Subject: Robot welding cell for breaker tanks

We are a small firm that builds welding automation to order. Several switchgear makers want the same thing from us: a robot cell that arc-welds circuit-breaker tanks. It needs two welding stations, each with a torch robot and a positioner, and one handling robot that loads both. We expect to sell 30 cells a year, each to a single customer. It is a middle-priced product, so cost matters, but downtime matters too.

The tank weighs 52 kg and is 600 mm long over its 440 mm end flanges, with a 378 mm bore. Its axis lies 290 mm above the underside of its two feet, each 12 mm thick. The feet have four holes on 440 x 272 mm: one round 12 mm, one slot 12 mm wide, and two of 14 mm.

The handling robot carries 100 kg, gripper included, reaches 2.7 m from its own axis to its wrist, and works all round itself. Each torch robot carries 6 kg, reaches 1.4 m to its wrist, and welds at 350 A and 60% duty. Each positioner takes 5,000 N on its fixture, tilts at least 90 degrees either way and turns the work right round. Both stations must be able to weld at once.

Customers will change tools, so please keep to ISO 9409-1-125-6-M10 on the handling robot and ISO 9409-1-50-4-M6 on the torch robots. Supply is 380 V three-phase and 6 bar air. There is spatter and fume, and the robots should be IP54. If air or current fails, nothing may drop.

One extraction hood covers both stations, so their centre lines may be 3.2 m apart at most. No single lift on site may exceed 1.5 t. We supply controllers, welding sources, wire drums and fence separately.

We have machining, sheet metal, fabrication and paint in house. Around us are foundries, forges, moulders, printing bureaus, gear cutters, spring makers, heat treaters, and electronics and drive suppliers.

**Design reasoning**

**Where everything stands**

Two stations must weld at once, and one arm must load both, so the handling arm stands between them. I put the station centre lines 2,860 mm apart. From the handling arm's axis it is then 1,486 mm to one table and 1,386 mm to the other. The 2.7 m asked goes well beyond both, so it can also fetch and set down tanks around the cell.

For the positioner I compare a cradle between two posts with an L-shaped cradle on one column. The two posts share the load, but the second one stands where the arms come in. I take the L and accept its overhang. It tilts about a level axis and carries a turntable.

Axis height follows from the tank. On its rests, the tank's axis lies 402 mm above the tilt axis and its flange tops 622 mm above. Turned crosswise, its furthest corner swings at √(300² + 622²) = 691 mm. With the axis 700 mm up, it clears the floor at any tilt.

5,000 N at 402 mm asks 2,010 N m of the tilt. A 180-frame motor through 30:110 spur gears and a 35.6:1 hollow cycloidal reducer gives 28 x 3.67 x 35.6 x 0.82 = 3,000 N m. A steel block of about 100 kg above the axis offsets the cradle arm hanging below it. The table's drive gives 806 N m, so with the table on edge a full load may sit 806 / 5,000 = 0.16 m off centre. Its bearings see about 2,700 N m and are good for 3,920.

**Lifting 100 kg at three metres**

The handling arm has a 1,350 mm upper arm, and its wrist lies 1,400 mm ahead of the elbow axis and 215 mm above it. With J2 at its 80-degree limit, the wrist is level with the elbow at 260 + 1,330 + 1,416 = 3,006 mm.

J2 is the hard joint. Stretched out, I estimate 9,400 N m from arm and payload, and the largest reducer I want to carry lasts at 4,900 N m. A bigger reducer and motor would add weight to the turret and run warm just holding the arm up. A gas spring is compact but needs its pressure watched. I choose three nested coil springs in a barrel behind the shoulder, pulling on a 215 mm crank. Upright, they pull 8 kN straight through the joint and add no torque. At 80 degrees they pull 25 kN on a 212 mm lever, which is 5,300 N m. About 4,100 N m is left for the drive. Halfway over is worse: at 45 degrees, with the forearm level, I estimate 7,700 N m, and the springs give 15 kN x 190 mm = 2,850. That leaves about 4,850 of the 4,900, too close to trust on estimated masses.

The other joints, each with its lasting torque:
- J1 has 3,000 N m, and 7,500 at peak. It brings about 2,360 kg m² to 100 deg/s in 0.55 s.
- J3 needs about 3,200 N m and has 3,720.
- J4 and J5 see the tank 0.66 m from the wrist and the gripper at about 0.37 m: 52 x 9.81 x 0.66 + 32 x 9.81 x 0.37 = 450 N m. They have 806 and 771.
- J6 turns a centred load and has 331.

The J5 motor sits across the root of the wrist fork and drives by a toothed belt, which keeps it out of the fork. The forearm tube is 145 mm across with an 8 mm wall. About 2.1 kN m at its root gives 19 MPa.

"All round" means ±180 degrees at J1. A fixed post and a lug cannot allow that, because their own widths use up part of the circle. So the turret's lug pushes a sliding dog along a 45 mm bar, and the dog meets a pad 2 degrees past either end. The drive's peak there is 7,500 / 0.26 = 29 kN. Behind each pad an aluminium tube stands that, and folds in an overrun.

**Keeping the torch cable out of the way**

A torch cable slung outside the arm would catch on clamps and tank. I run it along the forearm's own axis: 22 mm of cable through a hollow J4, close beside the forearm's blade, and through a 25 mm bore at J6. A nylon guide tube in J4 keeps it apart from the wrist's leads. The wire feeder sits behind the elbow.

The links reach 160 + 680 + 718 = 1,558 mm. J2 needs about 520 N m of 600, and J3 about 130 of 213. J1 has 490, J4 85, J5 17.9 and J6 12.9. J5 is tight: 6 kg may sit 0.30 m from its axis, which is 0.17 m beyond the flange, less the wrist's own share. The torch itself weighs only 2 kg.

J1 turns 165 degrees each way and twists its harness. A straight run from the arm's foot to the seal in the turret is 314 mm, or 525 degrees a metre, and robot cable bears 360. So the harness first drops into the pedestal, hangs in a free loop and rises along the axis. That gives 501 mm of straight run and 329 degrees a metre. One thick welding lead would not take this twist, so four 16 mm² cores share the current.

**Holding the tank without air**

Four fingers reach into the tank's bore, so it hangs on steel and not on friction. One jaw runs to the end of its stroke and is the datum; the other pushes the tank against it. Both cylinders have check valves and spring-applied rod locks. On the fixture, one hole and one slot find their pins, and four toggle clamps press with about 2 kN each and lock past centre. Every motor has a spring brake. At the handling J2 it holds 56 x 193 = 10,800 N m.

**Thirty cells a year**

Most castings are needed 30 to 90 times a year. That pays for patterns but not for dies, so they are sand cast, with 3 mm of stock and mostly 1.5 degrees of draft. I repeat drives to make the patterns work harder: one large gear case serves the handling J1 and both tilts, and one medium case the handling J4 and both tables. The handling arm's castings are ductile iron as far as the forearm tube and A356 at the wrist. The torch arms turn to A356 from the upper arm outward, where weight costs torque.

Columns, cradles and pedestals are large and flat, so they are welded from S235. Their seats for drives and arms are milled after welding, with 2 mm to skim. Gears are hobbed 16MnCr5, case-hardened. Two kinds of small nylon piece are printed. Motors, reducers, belts, cylinders, feeders and torches are bought.

**Putting it together**

The arms are built up on the bench, the positioners on their soles. Each base is screwed to its J1 reducer from below, then the arm grows outward. The balancer is hung with the arm upright. The harness is drawn in last, untwisted at zero, before the covers close. A torch arm is lowered onto its pedestal with its loop hanging, onto two pins, and held by four M16 screws. For service there are grease plugs at the cycloidal drives, zero holes at each axis, and a battery board behind each connector plate.

**Check against the brief**

- Handling reach 2.7 m: met, 3,006 mm. All round: met by the drive, not yet by its leads, and the gripper's hose limits J6 to half a turn each way.
- Handling payload 100 kg: not shown yet, and to be tested. On estimated masses the other drives suffice, but J2 has at most 1% in hand at 45 degrees. The castings' masses have to be worked out, and stiffer springs or a lighter arm must give J2 more room. Tank and gripper together are 84 kg.
- Torch reach 1.4 m: met, 1,558 mm. Payload 6 kg: only with its centre close to the flange; how close has to be worked out with the wrist's own mass.
- 350 A at 60%: four cores carry about 400 x √(64/70) = 380 A; heating is to be tested. The torch and its rotary mount are rated 350 A, but their makers must still state at what duty.
- Positioner, 5,000 N: the drives suffice with the load's centre within the offsets above; the cradle's deflection is to be tested. Full turn: met by the drive, not yet by its leads.
- Tilt 90 degrees either way: the range is ±120. The far cradle may tilt away from its torch arm only while the handling arm's tail is turned clear, so there the target is met with a condition. The stations must move apart until the tail clears both cradles; how far, within 3.2 m, has to be worked out.
- Leads and hoses through the handling J1, the tilts and the tables twist too; their life is to be tested. At 360 degrees a metre half a turn asks 0.50 m, but J1 has 0.26 m of straight run and a table 0.24. Both need a loose turn of lead round the axis, which winds and does not twist; the room for it has to be worked out.
- Both welding at once: provided for, with each cradle tilted toward its own torch arm; access to every seam is to be tested.
- Spacing 3.2 m: met, 2,860 mm. Lifts of 1.5 t: met on estimate, 1,150 kg for a positioner and 1,050 for the handling arm.
- Tool flanges: met for screws, pins and recess diameters. The torch flange's rim is 80 mm and not the standard's 63, so a tool must centre in the recess. The rim must come down to 63; the hub screws' heads then cut into it, so the flange's thickness has to be worked out. 380 V and 6 bar: met. Nothing drops: provided for at every joint, jaw and clamp; to be tested.
- IP54: to be tested; it relies on gasket compound under the covers. Spatter and fume: a steel guard covers the fixture's sensor hub; how the open leads and hoses last needs a welding trial.
- Cost: not costed; that must be done before release.
- Downtime: not worked out. The torch cable draws out forward through J4, but repair times and the balancer springs' fatigue life are still to be calculated.

The weakest spot is the J1 overrun. The tube should absorb 5.2 kJ against the arm's 3.6. If the drive kept pushing at its peak, it would add 29 kN x 75 mm = 2.2 kJ and use that up. The stop therefore relies on the power being cut, and its folding force has to be proved on samples. To stop the arm with the power on, the tube must fold 3.6 kJ / (70 − 29 kN) = 88 mm, so it has to be 125 mm long and not 105, in a longer stop frame.

The model that follows does not have these changes yet. Next come, all six holding up its release:
1. the J1 stop and its samples
2. the leads at J1 and the tables
3. the torch flange
4. the floor plan
5. the handling J2's masses and springs
6. the costing

design.py (build123d, millimetres) builds the pieces and their assembly, and ends with product, the parts list, where each made piece names the folder of its shop programs. Its other words: bodies: what moves as one, the first standing still; joins: how the copies of a body hold; joints: a tree, each at 0 in the pose drawn; stops: copies that meet at the end of a range; couples: gears, screws, belts and cables; followers: pushed along until they touch; cables: drawn only; order: each copy with the way it comes from, and how far; show: about six seconds of the product at work; stands: false if it is held, hung or bolted down; mounted: what a wall, door or bench holds; carries: the load of its use; yearly: how many are made in a year; spec: the ratings, loads, sizes and flows of such a product; drives: what moves each axis; tools: tool points with their payload. Part 1 of 6:

FILE: design.py
"""Two-station arc welding cell: a 100 kg handling arm, two 6 kg torch arms and two L-type positioners."""

import math
from bisect import bisect
from collections import namedtuple
from functools import cache, partial
from itertools import accumulate

from build123d import *


# ---------------------------------------------------------------- standards
PITCH = {3: 0.5, 4: 0.7, 5: 0.8, 6: 1, 8: 1.25, 10: 1.5, 12: 1.75, 16: 2, 18: 1.5, 20: 2.5, 24: 3, 25: 1.5, 32: 1.5, 36: 2}
HEAD = {3: 5.5, 4: 7, 5: 8.5, 6: 10, 8: 13, 10: 16, 12: 18, 16: 24, 20: 30}  # ISO 4762
SOCKET = {3: 2.5, 4: 3, 5: 4, 6: 5, 8: 6, 10: 8, 12: 10, 16: 14, 20: 17}
CLEAR = {3: 3.4, 4: 4.5, 5: 5.5, 6: 6.6, 8: 9, 10: 11, 12: 13.5, 16: 18, 20: 22}  # ISO 273
SPOT = {3: 6.5, 4: 8, 5: 10, 6: 11, 8: 15, 10: 18, 12: 20, 16: 26, 20: 36}
LENGTHS = (6, 8, 10, 12, 16, 20, 25, 30, 35, 40, 45, 50, 55, 60, 70, 80, 90, 100, 110, 120, 130)
KEYS = {8: (3, 1.2), 14: (5, 2), 19: (6, 2.5), 22: (6, 2.5), 30: (4, 1.5), 35: (10, 3), 38: (4, 1.5), 64: (8, 3), 100: (12, 3)}  # shaft: width, height over it
STOCK = 3  # machining stock on castings
DRAFT = 1.5
LEAD = 0.6  # lead-in chamfers
EDGE_BREAK, FINGER_HOLE = 0.3, 25  # on the cut edges of large plates and flanges that a hand meets, and in their openings from this size
PLAY = 0.06  # on the diameter of pilots and running fits
PRESS, HEAVY_PRESS = 0.04, 0.07  # in ground or reamed seats, and for bushes
BOND = 0.1  # play of a seat that retaining compound fills
KEY_FIT = 0.04  # across a keyway that carries the torque
KEY_PLAY = 0.2  # across the keyway of a hub that its shaft screw or set screw clamps, so that the bore alone centres it
RECESS = 4  # depth to which a link sits on its reducer's output
HUB_DOWELS = {4: 3, 5: 4, 6: 5, 8: 6, 10: 8, 12: 10, 16: 12}  # hub screw: the dowel that clocks the link
ZERO_D, ZERO_DEPTH = 4, 4  # each axis has a hole in both its links, which a two-pin gauge enters at zero only
SKIM = 2  # milled off the seats of a weldment, once it is welded and stress-relieved
KEY_WAY = 22  # lets a key through to the screws that hold a weldment on the mill
HARNESS_D, WELDER_HARNESS_D, WRIST_LEADS_D, TWIST_LEADS_D = 46, 37, 17, 11  # over the bundled leads

# ---------------------------------------------------------------- drives
Motor = namedtuple("Motor", "frame watts torque circle screw pilot shaft shaft_l flange stator brake encoder rotor kg rpm build", defaults=("",))
MOTOR_180 = Motor(180, 4400, 28, 200, 12, 114.3, 35, 79, 18, 180, 65, 45, 100, 27, 3000)
MOTOR_180L = MOTOR_180._replace(watts=5500, torque=35, stator=215, kg=33, build="L")
MOTOR_130 = Motor(130, 1500, 7.2, 145, 8, 110, 22, 55, 12, 120, 45, 35, 68, 9, 4000)
MOTOR_80 = Motor(80, 1000, 3.2, 90, 6, 70, 19, 35, 8, 100, 38, 27, 42, 3.7, 6000)
MOTOR_80L = MOTOR_80._replace(watts=1250, torque=4, stator=118, kg=4.3, build="L")
MOTOR_60 = Motor(60, 400, 1.27, 70, 5, 50, 14, 30, 7, 84, 34, 24, 30, 1.9, 6000)
MOTOR_40 = Motor(40, 100, 0.32, 46, 4, 30, 8, 25, 5, 52, 28, 20, 20, 0.7, 6000)
CORD, GROOVE_W, GROOVE_H = 1.5, 2, 1.15  # the O-ring round a motor's pilot, squeezed 23%
PLUG_H, PLUG_PITCH, PLUG_REACH = 9, 12, 8  # the two keyed plugs of a small motor, whose leads leave toward its flange

# A reducer's flange stands on z = 0; its body runs back into the housing, and its output face lies at z = out.
Reducer = namedtuple("Reducer", "size kind ratio d pilot circle count screw flange back out hub hub_circle hub_count hub_screw bore shaft kg")
RV_500N = Reducer("500N", "cycloidal", 193, 325, 270, 300, 24, 12, 30, 62, 70, 230, 184, 12, 16, 0, 52, 57)
RV_380N = Reducer("380N", "cycloidal", 162, 295, 245, 272, 24, 12, 30, 58, 70, 206, 160, 8, 16, 0, 52, 44)
RV_320C = Reducer("320C", "cycloidal", 35.6, 440, 355, 410, 16, 12, 30, 45, 56, 300, 250, 12, 16, 80, 100, 80)
RV_120C = Reducer("120C", "cycloidal", 36.75, 250, 210, 232, 14, 10, 20, 28, 44, 176, 142, 12, 12, 50, 64, 20.7)  # its bearings take 3,920 N m, and twice that in a stop
RV_50C = Reducer("50C", "cycloidal", 32.5, 222, 182, 204, 8, 10, 18, 28, 40, 152, 122, 6, 10, 50, 64, 14.6)
RV_80N = Reducer("80N", "cycloidal", 141, 189, 152, 172, 16, 8, 16, 22, 42, 126, 94, 8, 10, 0, 30, 9.3)
RV_60N = Reducer("60N", "cycloidal", 121, 183, 148, 166, 16, 8, 16, 30, 42, 122, 92, 8, 10, 0, 34, 8.9)
RV_42N = Reducer("42N", "cycloidal", 126, 159, 130, 145, 16, 6, 16, 28, 37, 108, 82, 6, 10, 0, 34, 6.3)
RV_25N = Reducer("25N", "cycloidal", 81, 133, 108, 121, 16, 6, 14, 27, 35, 88, 66, 6, 8, 0, 30, 3.8)
SHD_40 = Reducer("40", "strain wave", 50, 170, 140, 158, 12, 6, 17, 22, 36, 114, 78, 6, 6, 51, 64, 4.6)
SHF_25 = Reducer("25", "strain wave", 30, 110, 85, 100, 12, 4, 11, 15, 28, 68, 56, 8, 5, 29, 38, 1.5)
SHF_20 = Reducer("20", "strain wave", 50, 90, 70, 81, 12, 4, 10, 12, 26, 56, 45, 8, 4, 21, 30, 1)
SHAFT_SEAL = 8  # height and width of the lip seal on a hollow cycloidal reducer's input shaft

Gears = namedtuple("Gears", "name module pinion wheel width hub set_screw")
GEARS_LARGE = Gears("Large", 2, 30, 110, 24, 52, 6)
GEARS_MEDIUM = Gears("Medium", 1.5, 28, 104, 16, 36, 5)
GEARS_SMALL = Gears("Small", 1, 44, 84, 8, 26, 4)
GEARS_WRIST = Gears("Wrist", 1, 27, 52, 6, 18, 4)

# plane: a belt's middle, behind the reducer's back; hub: the length of the small pulley's hub; dish: how far the large pulley's rim reaches over the input housing's boss.
Belt = namedtuple("Belt", "name pitch small large width span plane hub dish")
BELT_5M = Belt("5M", 5, 36, 60, 25, 245, 25, 0, 10)
BELT_3M = Belt("3M", 3, 30, 48, 9, 240, 22, 7, 0)
PULLEY_DISH_D, PULLEY_THREAD = 78, 20  # a set screw's hole is counterbored beyond this length of thread
# The housing that shuts a belt-driven cycloidal reducer's grease in, and carries its input shaft against the belt's pull.
INPUT_BEARING, INPUT_SEAL, INPUT_STUB = (30, 47, 13), (30, 40, 4), 22
INPUT_FLANGE_T, INPUT_WALL, INPUT_ROOM, INPUT_ROOF, INPUT_PORTS = 5, 3, 2, 8, ((0, -62), (0, 62))


class Drive(namedtuple("Drive", "name reducer motor gears belt sockets", defaults=(None, None, 0))):
    """A motor and its reducer: in line, or side by side with a spur pair or a toothed belt between them."""

    @property
    def offset(self):
        return self.gears.module * (self.gears.pinion + self.gears.wheel) / 2 if self.gears else 0

    @property
    def rim(self):
        return self.reducer.out - RECESS - 2

    @property
    def gear_top(self):
        return -self.reducer.back - 4

    @property
    def floor(self):
        return self.gear_top - (self.gears.width + 4 if self.gears else 2)

    @property
    def face(self):
        return self.gear_top + 1 - self.motor.shaft_l if self.gears else self.floor - 2 * self.motor.screw - 4

    @property
    def housed(self):
        return bool(self.belt) and self.reducer.kind == "cycloidal"

    @property
    def stub(self):
        return INPUT_STUB if self.housed else self.reducer.shaft

    @property
    def seat_depth(self):
        return 3 * self.reducer.screw + 5

    @property
    def first_stage(self):
        return self.gears.wheel / self.gears.pinion if self.gears else self.belt.large / self.belt.small if self.belt else 1


DRIVE_320C = Drive("Reducer 320C", RV_320C, MOTOR_180, GEARS_LARGE)  # handling J1, cradle tilt
DRIVE_500N = Drive("Reducer 500N", RV_500N, MOTOR_180L, sockets=90)  # handling J2
DRIVE_380N = Drive("Reducer 380N", RV_380N, MOTOR_180, sockets=90)  # handling J3
DRIVE_120C = Drive("Reducer 120C", RV_120C, MOTOR_130, GEARS_MEDIUM)  # handling J4, table
DRIVE_80N = Drive("Wrist reducer 80N", RV_80N, MOTOR_80L, belt=BELT_5M)  # handling J5
DRIVE_42W = Drive("Wrist reducer 42N", RV_42N, MOTOR_80, sockets=90)  # handling J6
DRIVE_50C = Drive("Reducer 50C", RV_50C, MOTOR_130, GEARS_MEDIUM)  # torch J1
DRIVE_60N = Drive("Reducer 60N", RV_60N, MOTOR_130, sockets=180)  # torch J2
DRIVE_25N = Drive("Reducer 25N", RV_25N, MOTOR_80, sockets=180)  # torch J3
DRIVE_ROLL = Drive("Roll reducer", SHD_40, MOTOR_60, GEARS_SMALL, sockets=270)  # torch J4
DRIVE_BEND = Drive("Bend reducer", SHF_20, MOTOR_40, belt=BELT_3M, sockets=270)  # torch J5
DRIVE_TWIST = Drive("Twist reducer", SHF_25, MOTOR_40, GEARS_WRIST)  # torch J6

# A gear case is screwed down from inside; the angles of its screws, dowels and zero hole count from the motor's side.
GearCase = namedtuple("GearCase", "drive r wall circle screw angles dowel dowel_angle zero")
CASE_LARGE = GearCase(DRIVE_320C, 240, 20, 290, 16, (85, 112, 139, 166), 12, 98.5, 180)
CASE_MEDIUM = GearCase(DRIVE_120C, 146, 16, 176, 12, (100, 132, 164), 10, 116, 180)
CASE_SMALL = GearCase(DRIVE_50C, 123, 10, 140, 8, (105, 135, 165), 8, 120, 90)
PINION_WALL = 8
STOP_LUG_R, STOP_LUG_W = 278, 32  # on the large case, at -90 degrees

# ---------------------------------------------------------------- arms
# Links are drawn from the side: X to the right, Y up, Z toward the side that carries the upper arm.
# way: the arm faces +X or -X; out, up: J2 from the foot's centre; side: Z of the J2 and J3 outputs; roll: the J4 output, ahead of J3.
Arm = namedtuple("Arm", "way deck out up upper offset fore hand side roll")
HANDLER = Arm(-1, 200, 260, 660, 1350, 215, 1400, 220, 170, 355)
WELDER = Arm(1, 180, 160, 410, 680, 200, 690, 130, 85, 40)
HANDLER_RANGES = ((-180, 180), (-60, 80), (-95, 80), (-200, 200), (-120, 120), (-400, 400))
HANDLER_SPEEDS = (100, 90, 100, 170, 150, 230)
WELDER_RANGES = ((-165, 165), (-75, 135), (-170, 83), (-180, 180), (-130, 130), (-360, 360))
WELDER_SPEEDS = (175, 175, 185, 330, 360, 600)

Base = namedtuple("Base", "foot corner pad r wall top bolt bolts nose nose_w nose_h hollow")  # hollow: the bell's inner radii at floor and shoulder
HANDLER_BASE = Base(720, 75, 32, 285, 18, 32, 20, ((320, 255), (255, 320)), 430, 280, 175, (263, 255))  # its wall thickens toward the risers
WELDER_BASE = Base(340, 20, 20, 140, 8, 16, 16, ((150, 150),), 240, 210, 165, (131, 126))
PLATE_W, PLATE_H, PLATE_T, PLATE_Z = 170, 146, 5, 86  # connector plate
PLATE_SCREWS, PLATE_OPENING = (154, 124), (136, 124)
POWER_Y, POWER_OPENING, POWER_SCREWS, POWER_H = -39, (108, 35), (130, 32), 125  # a size 24B panel housing
SIGNAL_AT, TOOL_AT = (36, 44), (-36, 44)
BASE_LEDGE, BASE_FLOOR, BASE_COVER_Z = 20, 24, 11  # the ledge and recess for a base's bottom cover
BOARD_W, BOARD_H, BOARD_T, BOARD_Y, BOARD_LIFT = 120, 40, 1.6, 5, 8
BOARD_HOLES, CELL_AT, CELL_PEGS = (112, 32), (-40, 7), ((2.75, 6), (49.23, -6))
BOARD_OUTPUTS = [(12 * k - 16, -14) for k in range(6)]

# Upper arms: rows of (along, across from and to, Z from and to, fullness, parting).
HANDLER_ARM_MID, WELDER_ARM_MID, ARM_WAY = 248, 138, 330
HANDLER_ARM = [(x, -w, w, 176, 320, 7, HANDLER_ARM_MID) for x, w in ((-160, 160), (30, 157), (170, 128), (400, 118), (700, 110), (950, 116), (1180, 138), (1325, 147), (1497, 147))]
WELDER_ARM = [(x, -w, w, z0, z1, 5, WELDER_ARM_MID) for x, w, z0, z1 in ((-95, 95, 89, 180), (15, 94, 89, 180), (130, 68, 94, 186), (260, 55, 104, 194), (430, 52, 104, 194), (570, 62, 94, 186), (665, 79, 89, 180), (760, 80, 89, 180))]
Hub = namedtuple("Hub", "plate pocket cap cap_z cap_screw plug earth")  # the screw pocket at each end of an upper arm; the motor's shaft screw comes out through the plug's hole
HANDLER_HUB = Hub(32, 216, 256, 306, 6, 24, 40)
WELDER_HUB = Hub(16, 114, 138, 172, 4, 16, 22)
CAP_T = 2

# Stops stand just beyond the ranges of torch J1 to J3, handling J1 and J2, the folding end of handling J3, and the tilts; the other limits are the controller's.
# Each place is a radius and an angle about the axis
Buffers = namedtuple("Buffers", "d h screw places ear", defaults=((0.9, 0.6),))  # ear: the radii of its root and its tip, as shares of d
HANDLER_J2_BUFFERS, HANDLER_J3_BUFFERS = Buffers(70, 90, 0, ((260, 210), (222, -84)), (0.85, 0.75)), Buffers(70, 90, 0, ((218, 134.5),), (0.7, 0.6))  # urethane sleeves on pins
STOP_PIN_D, STOP_PIN_DEPTH = 50, 75
# Handling J1 turns all round: its lug pushes a dog along a bar, until the dog meets a pad 2 degrees past either end of the range. The tube behind the pad stands
# the drive's peak (29 kN); in an overrun it folds at 70 kN over 75 mm, takes 5.2 kJ against the arm's 3.6 at full reach and speed, and is then replaced
DOG_TIP, DOG_W, DOG_TRAVEL, STOP_BAR_X, STOP_BAR_D = 242, 50, 50, 312, 45
CRUSH_D, CRUSH_WALL, CRUSH_L, CRUSH_CAP_T, STOP_PAD_T = 70, 2.5, 105, 4, 6
STOP_FRAME_T, STOP_THROAT, STOP_BACK, STOP_EAR, STOP_DOWEL = 70, 44, 60, 36, 25
STOP_SPAN = DOG_W / 2 + DOG_TRAVEL + STOP_PAD_T + CRUSH_L + 2 * CRUSH_CAP_T
STOP_SCREWS, STOP_DOWELS = ([(-STOP_THROAT - STOP_BACK / 2, y) for y in row] for row in ((-60, -20, 20, 60), (-96, 96)))
STOP_AT = Pos(-STOP_BAR_X, 0, HANDLER.deck + RECESS)
TILT_BUFFERS = Buffers(40, 30, 16, tuple((262, angle) for angle in (39.5, 140.5)))
WELDER_STOP_R, WELDER_LUG_R, WELDER_LUG_ANGLE = 121, 12, 34.5  # a lug on each flank of the upper arm runs on the J2 posts' circle, and meets them squarely
WELDER_J1_BUFFERS, WELDER_J2_BUFFERS, WELDER_J3_BUFFERS = (Buffers(25, 36, 12, places) for places in (((146, 180),), ((WELDER_STOP_R, -92), (WELDER_STOP_R, 212)), ((103, 46.5),)))

# Handling arm: balancer, forearm, wrist and gripper.
CRANK, TRUNNION, BALANCER_Z = 215, (640, 0), 300  # crank radius and trunnion from J2
BARREL_R, BARREL_WALL, BARREL_FRONT, BARREL_REAR, BARREL_BOSS = 134, 14, 245, 345, 140
LID_T, ROD_D, CRANK_PIN_D, EYE_D, EYE_W = 22, 45, 40, 35, 42
TRUNNION_FLANGE, TRUNNION_CIRCLE, TRUNNION_COLLAR, TRUNNION_SPIGOT, WASHER_T = (176, 24), 150, 96, (60, 7), 8
PIVOT_BEARING, PIVOT_BOSS, RETAINER_CIRCLE = (78, 130, 90), 90, 152
ROD_FROM, ROD_TO, ROD_M, ROD_THREADS = 50, 745, 36, (60, 80)
LOCK_NUT, TOMMY_D = (55, 18), 12  # ISO 8675 M36 x 2, and the holes that hold rod and plate against it
# Nested, the middle one wound left-handed; ends closed and ground, shot peened and preset. They pull 8 kN upright, and 25 kN at full reach with 45 mm or more left to solid.
Spring = namedtuple("Spring", "name d wire coils free pilot")  # pilot: the height of the step that centres each end, past the middle of the wire all round the end coil
SPRINGS = (Spring("Outer", 226, 23, 7.5, 620, 20), Spring("Middle", 170, 17, 10.25, 603, 15), Spring("Inner", 126, 13, 13.25, 551, 12))
SPRING_PLAY, PILOT_H, SPRING_PLATE_T = 1, 6, 10
SEAT_HEIGHTS = [0, *accumulate(s.pilot for s in SPRINGS)]
COLLAR_L, TUBE_D, TUBE_FLANGE_D, TUBE_FLANGE_T, TUBE_CIRCLE = 95, 145, 205, 22, 182
TUBE_SPIGOTS, SPIGOT_L, TUBE_SEAT_D, TUBE_DOWEL = (164, 57), 6, 164, 10
WRIST_R, WRIST_SPAN, WRIST_BACK, WRIST_HALF, WRIST_COVER_H = 111, 215, 345, 119, 58
FORK_HALF, FORK_THROAT, KNUCKLE_HALF, KNUCKLE_R = 93, 175, 71, 90
WRIST_BEARING = (70, 110, 20)  # 6014
WRIST_LOOP_R, WRIST_LOOP_Z = 68, (-128, -160)  # under the side cover the J6 leads make one loose turn round the J5 axis, laid untwisted at J5's zero
MotorPlate = namedtuple("MotorPlate", "slots screw t lift")
WRIST_PLATE = MotorPlate(((-42, 66), (-42, -66), (18, 72), (18, -72)), 6, 8, 16)
Flange = namedtuple("Flange", "t d circle screw angles recess pin")
HANDLER_FLANGE = Flange(46, 160, 125, 10, (30, 90, 150), 80, 10)  # ISO 9409-1-125-6-M10
WELDER_FLANGE = Flange(12, 80, 50, 6, (45, 135), 31.5, 6)  # ISO 9409-1-50-4-M6
ADAPTER_D, ADAPTER_L = 165, 95
BEAM_L, BEAM_W, BEAM_T = 620, 170, 20
CYLINDER_L, CYLINDER_W, CYLINDER_AXIS, LOCK_L, JAW_STROKE, JAW_T, JAW_H = 96, 190, 56, 29, 50, 20, 164
# The stronger cylinder runs to the end of its stroke and is the tank's datum; the other pushes the tank against it, with stroke to spare
JawCylinder = namedtuple("JawCylinder", "name jaw side bore spare newtons kg")
JAW_CYLINDERS = (JawCylinder("Gripper", "rear jaw", 1, 80, 3, (2400, 2700), (5.2, 3)), JawCylinder("Datum", "front jaw", -1, 100, 0, (3900, 4400), (5.9, 3.3)))
FINGER_D, FINGER_L, FINGERS = 20, 28, ((-85, 111), (85, 111))

# Torch arm: forearm and torch.
BLADE = ((149, 0, 60), (380, 0, 75), (690, 0, 60), (380, 0, 75))  # circles that outline the forearm
BLADE_ROOT, BLADE_IN, BLADE_OUT, BLADE_COVER_H, BLADE_RIM, HUB_L = 56, 76, 130, 26, 11, 150
BLADE_SCREWS, BLADE_DOWELS, BLADE_DOWEL = (56, 64), ((-33, 0), (33, 0)), 6
BLADE_PLUGS, BLADE_COUPLING = ((380, 45), (380, -45), (570, 0)), (290, 0)  # tooling holes, tapped and closed
BEND_Z, BEND_MOTOR_Z, BEND_MOTOR_ANGLE = 70, 118.5, 184
BEND_PLATE = MotorPlate(((-45, 0), (45, 0)), 4, 4, 0)
MOUNT_L, NECK_L, NECK_ANGLE, NOZZLE_L = 80, 190, 35, 125
SENSOR_X, SENSOR_LEAN = -48, 11  # it looks past the nozzle, 25 ahead of the arc
TORCH_CABLE_D, TORCH_BEND = 22, 70  # 70 mm2 round the liner and gas tube, and its least radius
ROLL_R = 95  # the barrel round the J4 reducer
GUIDE_D, GUIDE_BORE, GUIDE_L, GUIDE_TAIL, GUIDE_FLANGE, GUIDE_T = 29, 25, 170, 26, 44, 8  # the torch cable's own tube through J4, with a ring of 9 round it for the wrist's leads
FEEDER_L, FEEDER_GAP, FEEDER_SOCKET, FEEDER_PAD, BRACKET_W, BRACKET_T = 180, 80, 38, 98, 90, 12  # the gap from elbow to socket leaves room for the socket's travel and a hand
CONDUIT_D = 36
PEDESTAL_H, PEDESTAL_T, PEDESTAL_D, PEDESTAL_WALL, PEDESTAL_FOOT = 275, 20, 245, 8, 360
PEDESTAL_TOP_T, FOOT_DOWELS, FOOT_DOWEL = 23, ((-127, -127), (127, 127)), 8
# The harness drops through a grommet in the base's cover, hangs in a free loop in the pedestal, and rises from there along the J1 axis; it is laid untwisted at J1's zero
LOOP_W, LOOP_TOP, LOOP_DEPTH = 88, 102, 231
LOOP_GROMMET_D, LOOP_GUARD_D, LOOP_GUARD_BORE = 44, 80, 72
LOOP_OPENING, LOOP_SEAL_GAP, LOOP_SEAL_W, LOOP_SEAL_H = ((0, 0, 60), (-LOOP_W, 0, 26)), 2, 10, 13  # the way through the pedestal's top, and the foam strip round it
WELDING_CORES, WELDING_CORE_D = 4, 9  # 16 mm2 each, side by side from the welding socket to the feeder, in one lug at each end

# ---------------------------------------------------------------- positioners
AXIS_H, TABLE_X, TABLE_Z, HUB_X = 700, -870, -85, -100
TILT_RANGE, TURN_RANGE = (-120, 120), (-180, 180)
COLUMN_W, COLUMN_D, COLUMN_H, COLUMN_TOP, COLUMN_SHOULDER = 640, 280, 1015, 175, 830
WALL, BULKHEAD_T, SIGHT_D, SIGHT_X = 10, 25, 70, 55
SOLE_X, SOLE_L, SOLE_W, SOLE_H, SOLE_T = 130, 750, 880, 120, 20
FOOT_L, FOOT_W = 490, 660
HOOD_D, HOOD_W, HOOD_FROM, HOOD_TO, HOOD_T, HOOD_LIP = 220, 470, 225, 785, 2, 28
DRUM_D, DRUM_T, DRUM_SKIRT, DRUM_SPIGOT, DRUM_ZERO = 600, 35, 92, 120, 135
CRADLE_W, CRADLE_BACK, DECK_Z = 440, HUB_X - DRUM_T, -140
CRADLE_BELLY = ((-1190, DECK_Z), (-1130, -325), (-950, -460), (-310, -460), (CRADLE_BACK - SKIM, -235))
CRADLE_LAP = ((-350, 565), (-385, 335), (-385, -55), (-470, DECK_Z), (-1190, DECK_Z))
CRADLE_CROWN = ((CRADLE_BACK - SKIM, 335), (-85, 335), (-85, 565), (-350, 565))
WINDOW_X, WINDOW = -775, 300
CRADLE_RIB_X, CRADLE_RIB_ARCH = CRADLE_LAP[3][0] - WALL, (160, 120, 40)
TABLE_D, TABLE_T, TABLE_SKIRT = 460, 28, 48
FIXTURE_L, FIXTURE_W, FIXTURE_T = 680, 600, 20
FIXTURE_SEAT, FIXTURE_DOWELS, FIXTURE_DOWEL = 1, ((-150, 0), (150, 0)), 10  # the seats are milled bare, for the welding return
REST_H, REST_PIN, REST_SPIGOT, RESTS, CLAMPS = 150, 12, (24, 8), (440, 272), (440, 420)
CLAMP_REACH, CLAMP_SWING, CLAMP_CRANK, CLAMP_BAR = 57, 100, 42, 20
SPINDLE_D, SPINDLE_L, SPINDLE_M, SPINDLE_STUD, PLUNGER_D, PLUNGER_OUT, SPINDLE_NUT = 24, 28, 10, 38, 16, 9, (16, 8.4)
SEAT_SENSORS, SENSOR_GAP, FIXTURE_HUB, FIXTURE_HUB_SIZE = ((220, -70), (-220, 70)), 1.5, (0, -88), (110, 30)
GUARD_L, GUARD_W, GUARD_H, GUARD_LIP = 330, 490, 76, 28
TANK_D, TANK_L, TANK_LIFT, TANK_FOOT = 440, 600, 290, (70, 340, 12)

# ---------------------------------------------------------------- the cell
STATION_PITCH = 2860
HANDLER_AT, HANDLER_POSE = (-740, 1480), (4.5, -47.5, 47.5, 0, 90, 0)
WELDERS_AT = ((-2360, 635), (-2500, 3380))
WELDER_POSES = ((-8, 7, 10, 0, 28, 0), (0, -38, 10, 0, 105, 0))
TILTS = (-90, 0)


# ---------------------------------------------------------------- sculpted bodies
def section(x, y0, y1, z0, z1, n, mid, slope, side):
    """The outline across X at x: y0 to y1 wide at height mid, z0 to z1 high. n: 2 an ellipse, 3 full, 6 nearly square; (above, below) if they differ. Both halves lean in from mid by slope, the draft."""
    y, half, edges = (y0 + y1) / 2, (y1 - y0) / 2, []
    for high, power in zip((z1 - mid, z0 - mid), n if isinstance(n, tuple) else (n, n)):
        if abs(high) < 1e-6:
            edges.append(Edge.make_line((x, y1, mid), (x, y0, mid)))
            continue
        lean = min(slope * abs(high), 0.6 * half)
        turns = [k * math.pi / 400 for k in range(401)]
        rise = [abs(math.sin(t)) ** (2 / power) if 0 < k < 400 else 0 for k, t in enumerate(turns)]
        fine = [Vector(x, y + (half - lean * r) * math.copysign(abs(math.cos(t)) ** (2 / power), math.cos(t)), mid + high * r) for t, r in zip(turns, rise)]
        run = [0, *accumulate((b - a).length for a, b in zip(fine, fine[1:]))]
        spots = [(bisect(run, s := run[-1] * k / 12) - 1, s) for k in range(1, 12)]
        points = [fine[0], *(fine[i] + (fine[i + 1] - fine[i]) * ((s - run[i]) / (run[i + 1] - run[i])) for i, s in spots), fine[-1]]
        ways = [Vector(0, -lean, way * high).normalized() * (run[-1] / 12) for way in (1, -1)]
        edges.append(Edge.make_spline(points, ways, parameters=list(range(13)), scale=False))
    return Wire([edges[side < 0], Edge.make_line((x, y0, mid), (x, y1, mid))] if side else edges)


def rounded(s, depth, how):
    """Rows that close the end s over depth: a "dome", a barrel about "y" or "z" (which narrows at its tip, for draft), or "flat" with an edge of that radius."""
    x, y0, y1, z0, z1, n, mid = s
    y, out = (y0 + y1) / 2, []
    for f in (0.12, 0.2, 0.3, 0.4, 0.5, 0.6, 0.7, 0.8, 0.87, 0.93, 0.97, 0.99, 1):
        fy, fz = {"dome": (f, f), "y": (1, f), "z": (f, 1 - (1 - f) ** 4 * 1.3), "flat": (1, 1)}[how]
        edge = abs(depth) * (1 - f) * (how == "flat")
        out.append((x + depth * (1 - math.sqrt(1 - f * f)), y + (y0 - y) * fy + edge, y + (y1 - y) * fy - edge, mid + (z0 - mid) * fz + edge, mid + (z1 - mid) * fz - edge, n, mid))
    return out


def even(rows):
    """Rows at even steps, on curves that pass through the given ones and never overshoot them: a loft through uneven sections bulges."""
    flat = [(*r[:5], *(r[5] if isinstance(r[5], tuple) else (r[5], r[5])), r[6]) for r in rows]
    steps = [math.hypot(b[0] - a[0], max(abs(v - u) for u, v in zip(a[1:5], b[1:5]))) for a, b in zip(flat, flat[1:])]
    rates = [[(v - u) / h for u, v in zip(a, b)] for a, b, h in zip(flat, flat[1:], steps)]
    slopes = [rates[0], *([2 * p * q / (p + q) if p * q > 0 else 0 for p, q in zip(a, b)] for a, b in zip(rates, rates[1:])), rates[-1]]
    out, count = [], min(max(round(sum(steps) / 15), 20), 40)
    for i in range(count):
        s, k = i * sum(steps) / (count - 1), 0
        while k < len(steps) - 1 and s > steps[k]:
            s, k = s - steps[k], k + 1
        t, h = s / steps[k], steps[k]
        r = [(1 + 2 * t) * (1 - t) ** 2 * a + t * (1 - t) ** 2 * h * p + t * t * (3 - 2 * t) * b + t * t * (t - 1) * h * q for a, b, p, q in zip(flat[k], flat[k + 1], slopes[k], slopes[k + 1])]
        out.append((*r[:5], (r[5], r[6]), r[7]))
    return out


def laid(rows, wall, start, end, past):
    rows = [(*r[:5], r[5] if len(r) > 5 else 2.5, r[6] if len(r) > 6 else (r[3] + r[4]) / 2) for r in rows]
    if wall:
        slope = lambda k, i: (rows[min(k + 1, len(rows) - 1)][i] - rows[max(k - 1, 0)][i]) / (rows[min(k + 1, len(rows) - 1)][0] - rows[max(k - 1, 0)][0])
        rows = [(r[0], *(r[i] + wall * math.hypot(1, slope(k, i)) * (1 if i % 2 else -1) for i in range(1, 5)), *r[5:]) for k, r in enumerate(rows)]
    for way, how in ((1, start), (-1, end)):
        first, rest = (rows[0], rows[1:]) if way > 0 else (rows[-1], rows[-2::-1])
        first = (first[0] + way * (wall if how else -past * bool(wall)), *first[1:])
        rows = ((rounded(first, way * max(how[0] - wall, 1), how[1]) if how else [first]) + rest)[::way]
    return even(rows)


def body(rows, wall=0.0, start=None, end=None, side=0, past=1.0, draft=1.5, at=Plane.XY):
    """A smooth solid along X through rows (x, y0, y1, z0, z1, n, mid); n and mid may be left off; mid = z0 (a flat bottom) is for solid bodies with square or dome ends only.
    start, end: (depth, "dome", "y", "z" or "flat") closes that end inside the first or last x, round or with an edge radius, and the next row lies further in than depth; None cuts it square and leaves it open.
    With wall: the room inside, which runs past an open end. side: 1 or -1 gives only what lies above or below mid; a room then reaches 1 past it, so that a half shell is the one less the other. at: where X, Y and Z lie."""
    rows = [(*r[:6], r[6] - side * bool(wall)) for r in laid(rows, wall, start, end, past)]
    near = [(rows[max(k - 1, 0)], rows[min(k + 1, len(rows) - 1)]) for k in range(len(rows))]
    steep = [min(math.hypot(1, max(abs(b[1] - a[1]), abs(b[2] - a[2])) / (b[0] - a[0])), 4) for a, b in near]
    return Solid.make_loft([at * section(*r, math.tan(math.radians(draft)) * s, side) for r, s in zip(rows, steep)])


# ---------------------------------------------------------------- sketches and features
X, Y, Z = Vector(1, 0, 0), Vector(0, 1, 0), Vector(0, 0, 1)
FLIP = Rot(180, 0, 0)


def frame(origin, z, x):
    return Plane(origin, x_dir=x, z_dir=z).location


def up(z):
    return Pos(0, 0, z)


def under(z):
    """A face at height z that looks down."""
    return up(z) * FLIP


def polar(r, angle):
    return r * math.cos(math.radians(angle)), r * math.sin(math.radians(angle))


def ring(d, count):
    return [polar(d / 2, (k + 0.5) * 360 / count) for k in range(count)]


def fan(d, angles):
    return [polar(d / 2, side * angle) for angle in angles for side in (1, -1)]


def corners(w, h, x=0, y=0):
    return [(x + i * w / 2, y + j * h / 2) for i, j in ((1, 1), (-1, 1), (-1, -1), (1, -1))]


def oblong(w, h, r, x=0, y=0):
    return [(*p, r) for p in corners(w - 2 * r, h - 2 * r, x, y)]


def inset(circles, by):
    return [(x, y, r - by) for x, y, r in circles]


def hull(circles):
    """A sketch drawn taut round circles (x, y, r), listed anticlockwise."""
    if len(circles) == 1:
        return Pos(*circles[0][:2]) * Face(Wire.make_circle(circles[0][2]))
    pairs = list(zip(circles, [*circles[1:], circles[0]]))
    normals = [math.atan2(b[1] - a[1], b[0] - a[0]) - math.acos((a[2] - b[2]) / math.dist(a[:2], b[:2])) for a, b in pairs]
    on = lambda c, t: (c[0] + c[2] * math.cos(t), c[1] + c[2] * math.sin(t))
    edges = []
    for k, (a, b) in enumerate(pairs):
        start, end = normals[k - 1], normals[k]
        edges += [Edge.make_three_point_arc(on(a, start), on(a, start + (end - start) % math.tau / 2), on(a, end)), Edge.make_line(on(a, end), on(b, end))]
    return Face(Wire(edges))


def disc(d, x=0, y=0):
    return hull([(x, y, d / 2)])


def outline(points):
    """A sketch through corners (x, y), or (x, y, radius) where they are rounded."""
    face = Face(Wire.make_polygon([p[:2] for p in points]))
    for x, y, radius in (p for p in points if len(p) > 2):
        face = face.fillet_2d(radius, [face.vertices().sort_by_distance((x, y, 0))[0]])
    return face if face.normal_at().Z > 0 else -face


def profile(points):
    """A half section through (radius, z), to revolve about Z."""
    return Plane.XZ * outline(points)


def turned(points):
    return Solid.revolve(profile(points), 360, Axis.Z)


def tube(d, bore, z0, z1):
    return turned([(bore / 2, z0), (d / 2, z0), (d / 2, z1), (bore / 2, z1)])


def bush(d, bore, z0, z1, lead=LEAD):
    """The half section of a ring whose edges are all chamfered."""
    a, b = bore / 2, d / 2
    return [(a + lead, z0), (b - lead, z0), (b, z0 + lead), (b, z1 - lead), (b - lead, z1), (a + lead, z1), (a, z1 - lead), (a, z0 + lead)]


def slab(circles, z0, z1, edge=0, draft=DRAFT):
    """A cast body: full size at its parting z0, drafted toward z1, where its edge is rounded."""
    with BuildPart() as block:
        extrude(hull(circles), abs(z1 - z0), taper=draft)
        if edge:
            fillet(block.faces().sort_by(Axis.Z)[-1].edges(), edge)
    return up(z0) * (block.solid() if z1 > z0 else block.solid().mirror(Plane.XY))


def prism(circles, z0, z1):
    return Solid.extrude(up(z0) * hull(circles), Z * (z1 - z0))


Bore = namedtuple("Bore", "name at d depth over fit through inner")
Flat = namedtuple("Flat", "name at w h over")
Holes = namedtuple("Holes", "name at spots d depth through over spot tap ream full")
Fold = namedtuple("Fold", "path t width openings")


class Job:
    """Cuts cores and machined features from the part being built, and keeps them for the machines' programs.
    Each feature stands on a face `at`, whose Z points out of the metal; `over` is how far metal may stand above that face."""

    def __init__(self, builder, form=None):
        self.builder, self.blank, self.form, self.cores, self.cuts = builder, builder.part, form, [], []

    def core(self, room):
        self.cores.append(room)
        add(room, mode=Mode.SUBTRACT)

    def bore(self, name, at, d, depth, over=STOCK + 1, fit=False, through=False, inner=0):
        self.cuts.append(Bore(name, at, d, depth, over, fit, through, inner))
        r, lead = d / 2, fit * LEAD
        mouth = [(r, -lead), (r + lead, 0), (r + lead, over)] if fit else [(r, over)]
        add(at * turned([(inner / 2, -depth), (r, -depth), *mouth, (inner / 2, over)]), mode=Mode.SUBTRACT)

    def face(self, name, at, d, over=STOCK + 1):
        self.bore(name, at, d, 0, over)

    def flat(self, name, at, w, h, over=3 * STOCK):
        self.cuts.append(Flat(name, at, w, h, over))
        add(at * Solid.extrude(outline(corners(w, h)), Z * over), mode=Mode.SUBTRACT)

    def holes(self, name, at, spots, d, depth, through=True, over=0, spot=0, tap=0, ream=0, full=0):
        self.cuts.append(Holes(name, at, spots, d, depth, through, over, spot, tap, ream, full))
        r, top = (tap or ream or d) / 2, over + 0.5
        foot = [(0, -depth - 0.5), (r, -depth - 0.5)] if through else [(0, -depth - 0.3 * d), *([(d / 2, -depth), (d / 2, -full)] if tap else []), (r, -full)]
        drill = turned([*foot, *([(r, 0), (spot / 2, 0), (spot / 2, top)] if spot else [(r, top)]), (0, top)])
        add([at * Pos(*p) * drill for p in spots], mode=Mode.SUBTRACT)

    def bolts(self, name, at, spots, m, grip, sunk=0):
        """Clearance holes, spot-faced or counterbored where the heads lie `sunk` below the surface."""
        self.holes(name, at, spots, CLEAR[m], grip, over=sunk, spot=SPOT[m] if sunk else 0)

    def taps(self, name, at, spots, m, through=0, over=0, deep=2, spot=0):
        full = deep * m
        self.holes(name, at, spots, round(m - PITCH[m] + 0.01, 1), through or full + 3 * PITCH[m], bool(through), over, spot, tap=m, full=through or full)

    def zero_hole(self, at, r, angle):
        self.holes("zero hole", at * Rot(0, 0, angle) * frame((r, 0, 0), X, Z), [(0, 0)], ZERO_D, ZERO_DEPTH, False, 2, full=ZERO_DEPTH)

    def reamed(self, name, at, spots, d, depth, through=False):
        self.holes(name, at, spots, d - 0.15, depth + 1 - through, through, ream=d, full=depth + 1 - through)

    def break_edges(self):
        """Chamfers the outline and the large openings of a flat or bent plate, on both its faces."""
        faces = self.builder.faces()
        if isinstance(self.form, Fold):
            across = lambda edge: math.isclose(edge.length, self.form.t, abs_tol=1e-4)
            edges = [edge for face in faces if any(map(across, face.edges())) for edge in face.edges() if not across(edge)]
        else:
            low, *_, high = faces.sort_by(Axis.Z)
            edges = [*low.edges(), *high.edges()]
        chamfer([edge for edge in edges if not edge.is_closed or 2 * edge.radius > FINGER_HOLE], EDGE_BREAK)

    def done(self):
        part = self.builder.part
        part.job = self
        return part

    def __deepcopy__(self, memo):
        return self


def legs(fold):
    """Each straight leg of a folded sheet as a frame on its underside, X along the leg; and the angle of each bend."""
    ways = [(Vector(b[0], 0, b[1]) - Vector(a[0], 0, a[1])).normalized() for a, b in zip(fold.path, fold.path[1:])]
    frames = [frame((p[0], 0, p[1]), way.cross(Y), way) for p, way in zip(fold.path, ways)]
    return frames, [math.atan2(a.X * b.Z - a.Z * b.X, a.dot(b)) for a, b in zip(ways, ways[1:])]


def bend_radius(t):
    return t if t < 3 else 1.5 * t


def folded(path, t, width, openings=()):
    """A sheet bent along a path of (x, z), lying to the left of it, with openings (leg, sketch)."""
    fold, r = Fold(path, t, width, openings), bend_radius(t)
    frames, angles = legs(fold)
    flat = lambda at, x: tuple((at * Pos(x, 0, t)).position)[::2]
    below = [path[0], *((*p, r + t * (a > 0)) for p, a in zip(path[1:], angles)), path[-1]]
    above = [flat(frames[0], 0), *((*flat(at, t * math.tan(a / 2)), r + t * (a < 0)) for at, a in zip(frames[1:], angles)), flat(frames[-1], math.dist(*path[-2:]))]
    with BuildPart() as sheet:
        extrude(profile(below + above[::-1]), width / 2, both=True)
        for leg, opening in openings:
            extrude(frames[leg] * opening, t, mode=Mode.SUBTRACT)
    return sheet, fold


def cut_plate(shape, t, openings=()):
    """Extrudes a flat blank with its openings into the part being built."""
    extrude(shape, t)
    for opening in openings:
        extrude(opening, t, mode=Mode.SUBTRACT)


def motor_spots(motor):
    return ring(motor.circle, 4)


def case_spots(reducer):
    return ring(reducer.circle, reducer.count)


def hub_spots(reducer):
    return ring(reducer.hub_circle, reducer.hub_count)


def hub_dowel(reducer):
    """The place and size of the dowel in a reducer's output face."""
    return [(-reducer.hub_circle / 2, 0)], HUB_DOWELS[reducer.hub_screw]


def hub_dowel_hole(job, face, reducer):
    spots, d = hub_dowel(reducer)
    job.reamed("hub dowel", face, spots, d, d)


def sleeve_size(reducer):
    """Outside and inside diameter of the sleeve that keeps cables off a hollow reducer's input shaft."""
    return {80: (76, 68), 51: (50, 47), 50: (48, 42), 29: (28, 25), 21: (20, 17)}[reducer.bore]


def reducer_seat(job, at, drive, rim_d, over=STOCK + 1):
    """The rim, shroud, pilot and tapped ring that take a reducer. The holes are blind, and stop short of the cored grease chamber."""
    r = drive.reducer
    job.face("rim", at * up(drive.rim), rim_d, over)
    job.bore("shroud", at * up(drive.rim), r.d + 4, drive.rim, over)
    job.bore("reducer pilot", at, r.pilot, drive.seat_depth + 1, 1, fit=True, through=True)
    job.taps("reducer screws", at, case_spots(r), r.screw, deep=2.5 if r.screw > 6 else 2.7)


def chamber(drive, r=0):
    """The cored grease chamber behind a reducer's pilot."""
    r = r or drive.reducer.pilot / 2 + 4
    return turned([(0, drive.floor), (r, drive.floor, 3), (r, -drive.seat_depth, 3), (0, -drive.seat_depth)])


def motor_face(at, drive):
    return at * Pos(drive.offset, 0) * under(drive.face)


def grease_outlet(motor):
    return 0, -motor.frame / 2 - 12


def pinion_way(gears):
    return gears.module * (gears.pinion + 2) + 5


def motor_seat(job, at, drive):
    """The pilot, O-ring groove and tapped holes that take a motor, and the way in for its pinion."""
    m, face, wall = drive.motor, motor_face(at, drive), drive.floor - drive.face
    reach = m.shaft_l + 2 if drive.gears else wall + 1
    pinion = pinion_way(drive.gears) if drive.gears else m.pilot
    if pinion < m.pilot:
        job.bore("motor pilot", face * up(-GROOVE_H), m.pilot, 5 - GROOVE_H, 2, fit=0.5)
        job.bore("pinion way", face * up(-5), pinion, reach - 5, 1)
    else:
        job.bore("motor pilot", face * up(-GROOVE_H), m.pilot, reach - GROOVE_H, 2, fit=0.5, through=not drive.gears)
    job.bore("O-ring groove", face, m.pilot + 2 * GROOVE_W, GROOVE_H, 1)
    if not drive.gears:
        job.taps("grease outlet", face, [grease_outlet(m)], 8, wall)
    job.taps("motor screws", face, motor_spots(m), m.screw, 0 if drive.gears else wall, deep=2.2)


def output_seat(job, at, reducer, plate, boss_d, sunk=STOCK + 1, inner=0):
    """The recess, screw ring and dowel hole by which a link sits on a reducer's output face `at`."""
    job.bore("hub face", at * under(-RECESS), boss_d, 0, inner=inner)
    job.bore("hub recess", at * under(-RECESS), reducer.hub, RECESS, 1, fit=True, inner=inner)
    job.bolts("hub screws", at * up(plate), hub_spots(reducer), reducer.hub_screw, plate + RECESS + STOCK, sunk)
    hub_dowel_hole(job, at * FLIP, reducer)


# ---------------------------------------------------------------- standard parts
def make_cap_screw(m, length):
    tip = min(0.12 * m, 0.6)
    with BuildPart() as screw:
        revolve(profile([(0, -length), (m / 2 - tip, -length), (m / 2, tip - length), (m / 2, 0), (HEAD[m] / 2, 0), (HEAD[m] / 2, m), (0, m)]), Axis.Z)
        with BuildSketch(Plane.XY.offset(m)):
            RegularPolygon(SOCKET[m] / 2, 6, major_radius=False)
        extrude(amount=-0.55 * m, mode=Mode.SUBTRACT)
    return screw.part


def make_set_screw(m, length):
    with BuildPart() as screw:
        revolve(profile([(0, -length), (m / 2 - 0.5, -length), (m / 2, 0.5 - length), (m / 2, 0), (0, 0)]), Axis.Z)
        with BuildSketch():
            RegularPolygon(m / 4, 6, major_radius=False)
        extrude(amount=-m / 2, mode=Mode.SUBTRACT)
    return screw.part

def make_dowel(d):
    c, length = d / 10, 2 * d
    with BuildPart() as dowel:
        revolve(profile([(0, 0), (d / 2 - c, 0), (d / 2, c), (d / 2, length - c), (d / 2 - c, length), (0, length)]), Axis.Z)
    return dowel.part


def make_diamond_pin(d):
    """Its upper half is relieved along X, toward the round dowel or pilot; its two narrow lands and their play let the holes' distance vary by 0.18."""
    with BuildPart() as pin:
        add(make_dowel(d))
        extrude(up(d) * (disc(2 * d) - outline([(0.42 * d, 0), (0, 0.59 * d), (-0.42 * d, 0), (0, -0.59 * d)])), d, mode=Mode.SUBTRACT)
        add(tube(2 * d, d - PLAY, d, 2 * d), mode=Mode.SUBTRACT)
    return pin.part


def make_anchor(m, grip):
    """The part of a floor anchor that stands above the concrete: stud, washer and nut."""
    with BuildPart() as anchor:
        add(tube(m, 0, -grip, 2 * m))
        add(tube(1.6 * m, 0, 0, 3))
        with BuildSketch(Plane.XY.offset(3)):
            RegularPolygon(0.75 * m, 6, major_radius=False)
        extrude(amount=0.9 * m)
    return anchor.part


def make_levelling_screw():
    with BuildPart() as screw:
        add(tube(20, 0, -60, 0))
        with BuildSketch():
            RegularPolygon(15, 6, major_radius=False)
        extrude(amount=12.5)
    return screw.part


def make_ring(d, bore, z0, z1):
    with BuildPart() as plain:
        add(tube(d, bore, z0, z1))
    return plain.part


def key(shaft, z0, z1, room=0.0):
    """A parallel key on the +X side of a shaft, or with room, its keyway."""
    width, height = KEYS[shaft]
    return Solid.make_box(height + 2 + 0.2 * bool(room), width + room, z1 - z0, Plane((shaft / 2 - 2, -(width + room) / 2, z0)))


# ---------------------------------------------------------------- servo motors: flange on z = 0, shaft up
def motor_section(m):
    """The motor's square body, fluted at the corners for its screws."""
    with BuildSketch() as cross:
        Rectangle(m.frame, m.frame)
        with PolarLocations(m.circle / 2 + m.frame / 2, 4, 45):
            SlotCenterToCenter(m.frame, HEAD[m.screw] + 3, mode=Mode.SUBTRACT)
    return cross.sketch


def motor_bearing(m):
    """Outside diameter and width of the rotor's bearings, and where each one starts."""
    width = round(m.stator / 10)
    return round(1.8 * m.shaft), width, (-2 - width, 2 - m.stator)


def make_motor_stator(m):
    d, width, places = motor_bearing(m)
    with BuildPart() as stator:
        extrude(motor_section(m), -m.stator)
        extrude(hull(oblong(m.frame, m.frame, m.frame / 10)), -m.flange)
        add(tube(m.pilot - PLAY, 0, 0, 3))
        if m.frame > 100:
            add(frame((m.frame / 2, 0, 30 - m.stator), X, Y) * tube(40, 0, 0, 32))  # power socket
        add(tube(m.shaft + 1, 0, -m.stator, 3), mode=Mode.SUBTRACT)
        add(tube(m.rotor + 1.5, 0, places[1] + width + 2, places[0] - 2), mode=Mode.SUBTRACT)
        add(tube(m.shaft + 5, 0, places[1] + width, places[0]), mode=Mode.SUBTRACT)
        add([tube(d, 0, z, z + width) for z in places], mode=Mode.SUBTRACT)
        with Locations(motor_spots(m)):
            Hole(CLEAR[m.screw] / 2)
    return stator.part


def make_motor_rotor(m):
    _, width, (front, rear) = motor_bearing(m)
    with BuildPart() as rotor:
        add(tube(m.shaft - 0.02, 0, -m.stator - m.brake - m.encoder / 2, m.shaft_l))
        chamfer(rotor.edges().filter_by(GeomType.CIRCLE).sort_by(Axis.Z)[-1], LEAD)
        add(tube(m.shaft + 3, 0, rear + width + 0.05, front - 0.05))
        add(tube(m.rotor, 0, rear + width + 4, front - 4))
        add(key(m.shaft, 6, m.shaft_l - 2))
        if m.frame >= 80:
            add(tube(m.screw, 0, m.shaft_l - 2.5 * m.screw, m.shaft_l), mode=Mode.SUBTRACT)
    return rotor.part


def make_motor_o_ring(m):
    with BuildPart() as seal:
        revolve(profile(bush(m.pilot + 2 * CORD + 0.6, m.pilot + 0.6, 0, CORD, 0.45)), Axis.Z)
    return seal.part


def make_motor_brake(m):
    with BuildPart() as brake:
        extrude(up(-m.stator) * motor_section(m), -m.brake)
        add(tube(m.shaft + 0.5, 0, -m.stator - m.brake, 0), mode=Mode.SUBTRACT)
    return brake.part


def make_motor_encoder(m):
    top = -m.stator - m.brake
    with BuildPart() as encoder:
        revolve(profile([(0, top), (0.4 * m.frame, top), (0.39 * m.frame, top - m.encoder, m.frame / 14), (0, top - m.encoder)]), Axis.Z)
        if m.frame > 100:
            add(frame((0.35 * m.frame, 0, top - 0.4 * m.encoder), X, Y) * tube(22, 0, 0, 0.15 * m.frame + 20))  # signal socket
        else:
            add(prism(oblong(0.2 * m.frame + PLUG_H, 2 * PLUG_PITCH, 2, 0.4 * m.frame + PLUG_H / 2), top - 14, top - 1))  # sockets
            add([prism(oblong(PLUG_H - 1, width, 1.5, (m.frame + PLUG_H) / 2, side * PLUG_PITCH / 2), top - 1, top + PLUG_REACH) for side, width in ((1, 10), (-1, 8))])  # power and signal plugs
        add(tube(m.shaft + 0.5, 0, top - m.encoder / 2 - 1, top), mode=Mode.SUBTRACT)
    return encoder.part


# ---------------------------------------------------------------- reducers
Inside = namedtuple("Inside", "front race width rear fore low high")


def inside(r):
    """Where a reducer's case ends, the section and places of its main bearings, and the room of its gear set."""
    front, width = r.out - RECESS - 3, round((r.back + r.out) / 8)
    rear, fore = 2 - r.back, front - 4 - width
    return Inside(front, round((r.pilot - r.hub) / 6), width, rear, fore, rear + width + 3, min(fore - 2, r.out - 2 * r.hub_screw - 3))


def shaft_seal(r):
    """Diameters and ends of the lip seal between a hollow cycloidal reducer's carrier and its input shaft, which keeps the grease out of the cable way."""
    return r.shaft + 2 * SHAFT_SEAL, r.shaft, r.out - RECESS - SHAFT_SEAL, r.out - RECESS


def make_reducer_case(drive):
    r, i = drive.reducer, inside(drive.reducer)
    with BuildPart() as case:
        revolve(profile(bush(r.pilot - PLAY, r.hub + 1, -r.back, i.front)), Axis.Z)
        add(tube(r.d, r.hub + 4, 0, r.flange))
        add([tube(r.hub + 2 * i.race, 0, z, z + i.width) for z in (i.rear, i.fore)], mode=Mode.SUBTRACT)
        add(tube(r.hub + 2 * i.race, 0, i.front - 3, i.front), mode=Mode.SUBTRACT)
        add([tube(r.pilot + 1, r.pilot - 3.2, z - 1.3, z + 1.3) for z in o_rings(drive)], mode=Mode.SUBTRACT)
        with Locations(case_spots(r)):
            Hole(CLEAR[r.screw] / 2)
    return case.part


def o_rings(drive):
    """An O-ring lies on each pilot that a housing sits on."""
    front, rear = drive.reducer.flange + 3.5, -5
    return (front, rear) if drive.housed else (front,) if drive.belt else (rear,)


def make_o_ring(r):
    """A 2 mm cord, drawn unsqueezed, so that it stands 0.4 out of its groove into the housing."""
    with BuildPart() as seal:
        revolve(profile(bush(r.pilot + 0.8, r.pilot - 3.2, -1, 1)), Axis.Z)
    return seal.part


def make_reducer_output(drive):
    """The carrier of a cycloidal reducer, two flanges joined by pins; or the flexspline of a strain wave gear."""
    r, i = drive.reducer, inside(drive.reducer)
    with BuildPart() as output:
        revolve(profile(bush(r.hub - PLAY, r.shaft + 0.1, -r.back, r.out)), Axis.Z)
        add([tube(r.d, r.hub - 2 * i.race - PLAY, z - 0.03, z + i.width + 0.03) for z in (i.rear, i.fore)], mode=Mode.SUBTRACT)
        if r.kind == "cycloidal":
            add(tube(r.d, 0, i.low, i.high), mode=Mode.SUBTRACT)
            add([Pos(*p) * tube(1.5 * r.hub_screw, 0, i.low, i.high) for p in hub_spots(r)])
            if r.bore:
                seat, _, floor, _ = shaft_seal(r)
                add(tube(seat, 0, floor, r.out), mode=Mode.SUBTRACT)
        else:
            add(tube(r.shaft + 7, 0, i.low, i.high), mode=Mode.SUBTRACT)
        hole = tube(CLEAR[r.hub_screw], 0, -r.back, r.out) if drive.belt else tube(r.hub_screw, 0, r.out - 2.15 * r.hub_screw, r.out)
        add([Pos(*p) * hole for p in hub_spots(r)], mode=Mode.SUBTRACT)
        (spot,), d = hub_dowel(r)
        add(Pos(*spot) * tube(d - 0.02, 0, r.out - d, r.out), mode=Mode.SUBTRACT)
        if drive.belt and head_sink(r):
            add([Pos(*p) * tube(SPOT[r.hub_screw], 0, -r.back, head_sink(r) - r.back) for p in hub_spots(r)], mode=Mode.SUBTRACT)
    return output.part


def head_sink(r):
    return r.hub_screw if r.kind == "cycloidal" else 0


def make_cycloid_disc(r):
    i = inside(r)
    with BuildPart() as lobed:
        add(tube(r.hub, r.shaft + 7, 0, (i.high - i.low) / 2 - 1))
        with Locations(hub_spots(r)):
            Hole(0.75 * r.hub_screw + 1.5)
    return lobed.part


def make_reducer_input(drive):
    r, m, i = drive.reducer, drive.motor, inside(drive.reducer)
    tail = drive.gear_top - drive.gears.width if drive.gears else -r.back - drive.belt.plane - drive.belt.width / 2 - 1 if drive.belt else drive.face + 5
    with BuildPart() as shaft:
        add(tube(drive.stub, 0, tail, r.out - 3))
        chamfer(shaft.edges().filter_by(GeomType.CIRCLE).sort_by(Axis.Z)[0], LEAD)
        add(tube(r.shaft + 6, 0, i.low + 0.05, i.high - 0.05))
        if drive.gears or drive.belt:
            shoulder = drive.gear_top if drive.gears else tail + drive.belt.width + 2 - drive.belt.dish
            if drive.housed:
                add(turned([(0, shoulder), (r.shaft / 2 - 1, shoulder), (r.shaft / 2, shoulder + 1), (r.shaft / 2, r.out - 3), (0, r.out - 3)]))
            add(tube(r.shaft + 5, 0, -r.back - INPUT_ROOM if drive.housed else shoulder, -r.back - (0.3 if drive.housed else 1)))
            add(key(drive.stub, tail + 1, shoulder))
            if r.bore:
                Hole(r.bore / 2)
        else:
            end = drive.face + m.shaft_l
            add([tube(m.shaft + 0.02, 0, tail, end), key(m.shaft, tail, end, KEY_PLAY), tube(CLEAR[m.screw], 0, end, r.out), tube(SPOT[m.screw], 0, end + 10, r.out)], mode=Mode.SUBTRACT)
    return shaft.part


# ---------------------------------------------------------------- gears, belts and gear cases
BACKLASH = 0.08
SLEEVE_SEAT = 10  # a belt drive's sleeve turns with the output, and sits this deep in its link


def gear_outline(module, teeth):
    """Involute teeth of 20 degrees; one points along +X."""
    pitch = module * teeth / 2
    base, root, tip = pitch * math.cos(math.radians(20)), pitch - 1.25 * module, pitch + module
    involute = lambda r: math.degrees(math.tan(a := math.acos(min(base / r, 1))) - a)
    half = lambda r: 90 / teeth - math.degrees(BACKLASH / 2 / pitch) + involute(pitch) - involute(r)
    radii, step, edges = (root, pitch - 0.1 * module, tip), 360 / teeth, []
    for k in range(teeth):
        rise, fall = ([polar(r, k * step + side * half(r)) for r in radii] for side in (-1, 1))
        edges += [Edge.make_three_point_arc(*rise), Edge.make_line(rise[2], fall[2]), Edge.make_three_point_arc(*fall[::-1]), Edge.make_line(fall[0], polar(root, (k + 1) * step - half(root)))]
    return Face(Wire(edges))


def pinion_screw(drive):
    """Where the set screw enters a pinion's hub, a quarter turn from the key."""
    return frame((0, drive.gears.hub / 2, (drive.motor.shaft_l - drive.gears.width) / 2), Y, X)


def gear_key_room(shaft):
    """On the two smallest motors the set screw alone holds the peak torque; larger gears drive through a close key."""
    return KEY_PLAY if shaft <= MOTOR_60.shaft else KEY_FIT


def make_pinion(drive):
    g, m = drive.gears, drive.motor
    a, top, tip = m.shaft / 2, m.shaft_l, g.module * (g.pinion / 2 + 1)
    low = top - g.width - 2
    form = [(a + LEAD, 4), (g.hub / 2 - LEAD, 4), (g.hub / 2, 4 + LEAD), (g.hub / 2, low), (tip, low), (tip, top), (a + LEAD, top), (a, top - LEAD), (a, 4 + LEAD)]
    with BuildPart() as pinion:
        revolve(profile([(min(r, g.hub / 2), z) for r, z in form if (r, z) != (tip, low)]), Axis.Z)
        extrude(up(low) * (gear_outline(g.module, g.pinion) - disc(g.hub - 2)), top - low)
        add(key(m.shaft, 0, top, gear_key_room(m.shaft)), mode=Mode.SUBTRACT)
        job = Job(pinion, form)
        job.taps("set screw", pinion_screw(drive), [(0, 0)], g.set_screw, (g.hub - m.shaft) / 2 + 1)
    return job.done()


def make_centre_gear(drive):
    g, shaft = drive.gears, drive.reducer.shaft
    a, tip = (shaft - PRESS) / 2, g.module * (g.wheel / 2 + 1)
    bore = [(a + LEAD, g.width), (a, g.width - LEAD), (a, LEAD), (a + LEAD, 0)]
    with BuildPart() as wheel:
        extrude(gear_outline(g.module, g.wheel), g.width)
        revolve(profile([(0, 0), (0, g.width), *bore]), Axis.Z, mode=Mode.SUBTRACT)
        add(key(shaft, 0, g.width, gear_key_room(shaft)), mode=Mode.SUBTRACT)
    return Job(wheel, [(tip, 0), (tip, g.width), *bore]).done()


def sleeve_foot(drive):
    """A sleeve stands on the face behind its gear case, or on a lip in the small housings; a belt drive's reaches out past the pulley."""
    if drive.belt:
        return -drive.reducer.back - drive.belt.plane - drive.belt.width / 2 - 4
    return drive.face + (0 if drive.reducer.kind == "cycloidal" else 2)


def make_cable_sleeve(drive):
    """Set in retaining compound, which also keeps the grease in."""
    d, bore = sleeve_size(drive.reducer)
    form = bush(d - BOND, bore, 0, drive.reducer.out + (SLEEVE_SEAT if drive.belt else -2) - sleeve_foot(drive), 0.5)
    with BuildPart() as sleeve:
        revolve(profile(form), Axis.Z)
    return Job(sleeve, form).done()


def make_face_seal(d):
    """It grips the sleeve, and its lip is drawn 0.6 into the end of the hollow input shaft."""
    with BuildPart() as seal:
        revolve(profile([(d / 2, 0), (d / 2 + 4, 0), (d / 2 + 4, 4.6), (d / 2 + 2.5, 4.6), (d / 2, 2.5)]), Axis.Z)
    return seal.part


def pulley_r(belt, teeth):
    return belt.pitch * teeth / math.tau - 0.12 * belt.pitch


def pulley_screw(belt, teeth):
    """The set screw stands in the hub, or else in a tooth gap over the middle of the bore."""
    z = -belt.dish / 2 if teeth == belt.large else belt.hub and 2 - belt.width / 2 - belt.hub
    return frame((0, 0, z), Y, X)


def make_pulley(belt, teeth, shaft):
    """A toothed pulley about its belt's middle plane; each has a key and a set screw, the motor's also flanges."""
    r, half, small, screw = pulley_r(belt, teeth), belt.width / 2 + 1, teeth == belt.small, pulley_screw(belt, teeth)
    with BuildPart() as pulley:
        with BuildSketch():
            Circle(r)
            with PolarLocations(r - 0.1 * belt.pitch, teeth):
                Circle(0.3 * belt.pitch, mode=Mode.SUBTRACT)
        extrude(amount=half, both=True)
        if small:
            add([tube(2 * r + 5, 0, half, half + 1), tube(2 * r + 5, 0, -half - 1, -half), tube(shaft + 12, 0, -half - belt.hub, 0)])
        elif belt.dish:
            add([tube(PULLEY_DISH_D, 0, half - belt.dish, half), screw * tube(CLEAR[4], 0, shaft / 2 + PULLEY_THREAD, r)], mode=Mode.SUBTRACT)
        add([tube(shaft + (0 if small else 0.02), 0, -40, 40), key(shaft, -40, 40, KEY_PLAY), screw * tube(4, 0, 0, r + 7)], mode=Mode.SUBTRACT)
    return pulley.part


def make_belt(belt):
    wheels = [(0, 0, pulley_r(belt, belt.large)), (belt.span, 0, pulley_r(belt, belt.small))]
    with BuildPart() as band:
        extrude(hull(inset(wheels, -0.35 * belt.pitch)) - hull(wheels), belt.width / 2, both=True)
    return band.part


def make_motor_plate(motor, sizes):
    """Carries a belt's motor; its slots set the tension."""
    screws, m, t, _ = sizes
    with BuildPart() as plate:
        with BuildSketch():
            with Locations([*screws, *motor_spots(motor)]):
                Circle(2 * m)
            make_hull()
            Circle(motor.pilot / 2 + 0.2, mode=Mode.SUBTRACT)
            with Locations(list(screws)):
                SlotCenterToCenter(4, CLEAR[m], mode=Mode.SUBTRACT)
        extrude(amount=t)
        job = Job(plate)
        job.taps("motor screws", up(t), motor_spots(motor), motor.screw, t)
    return job.done()
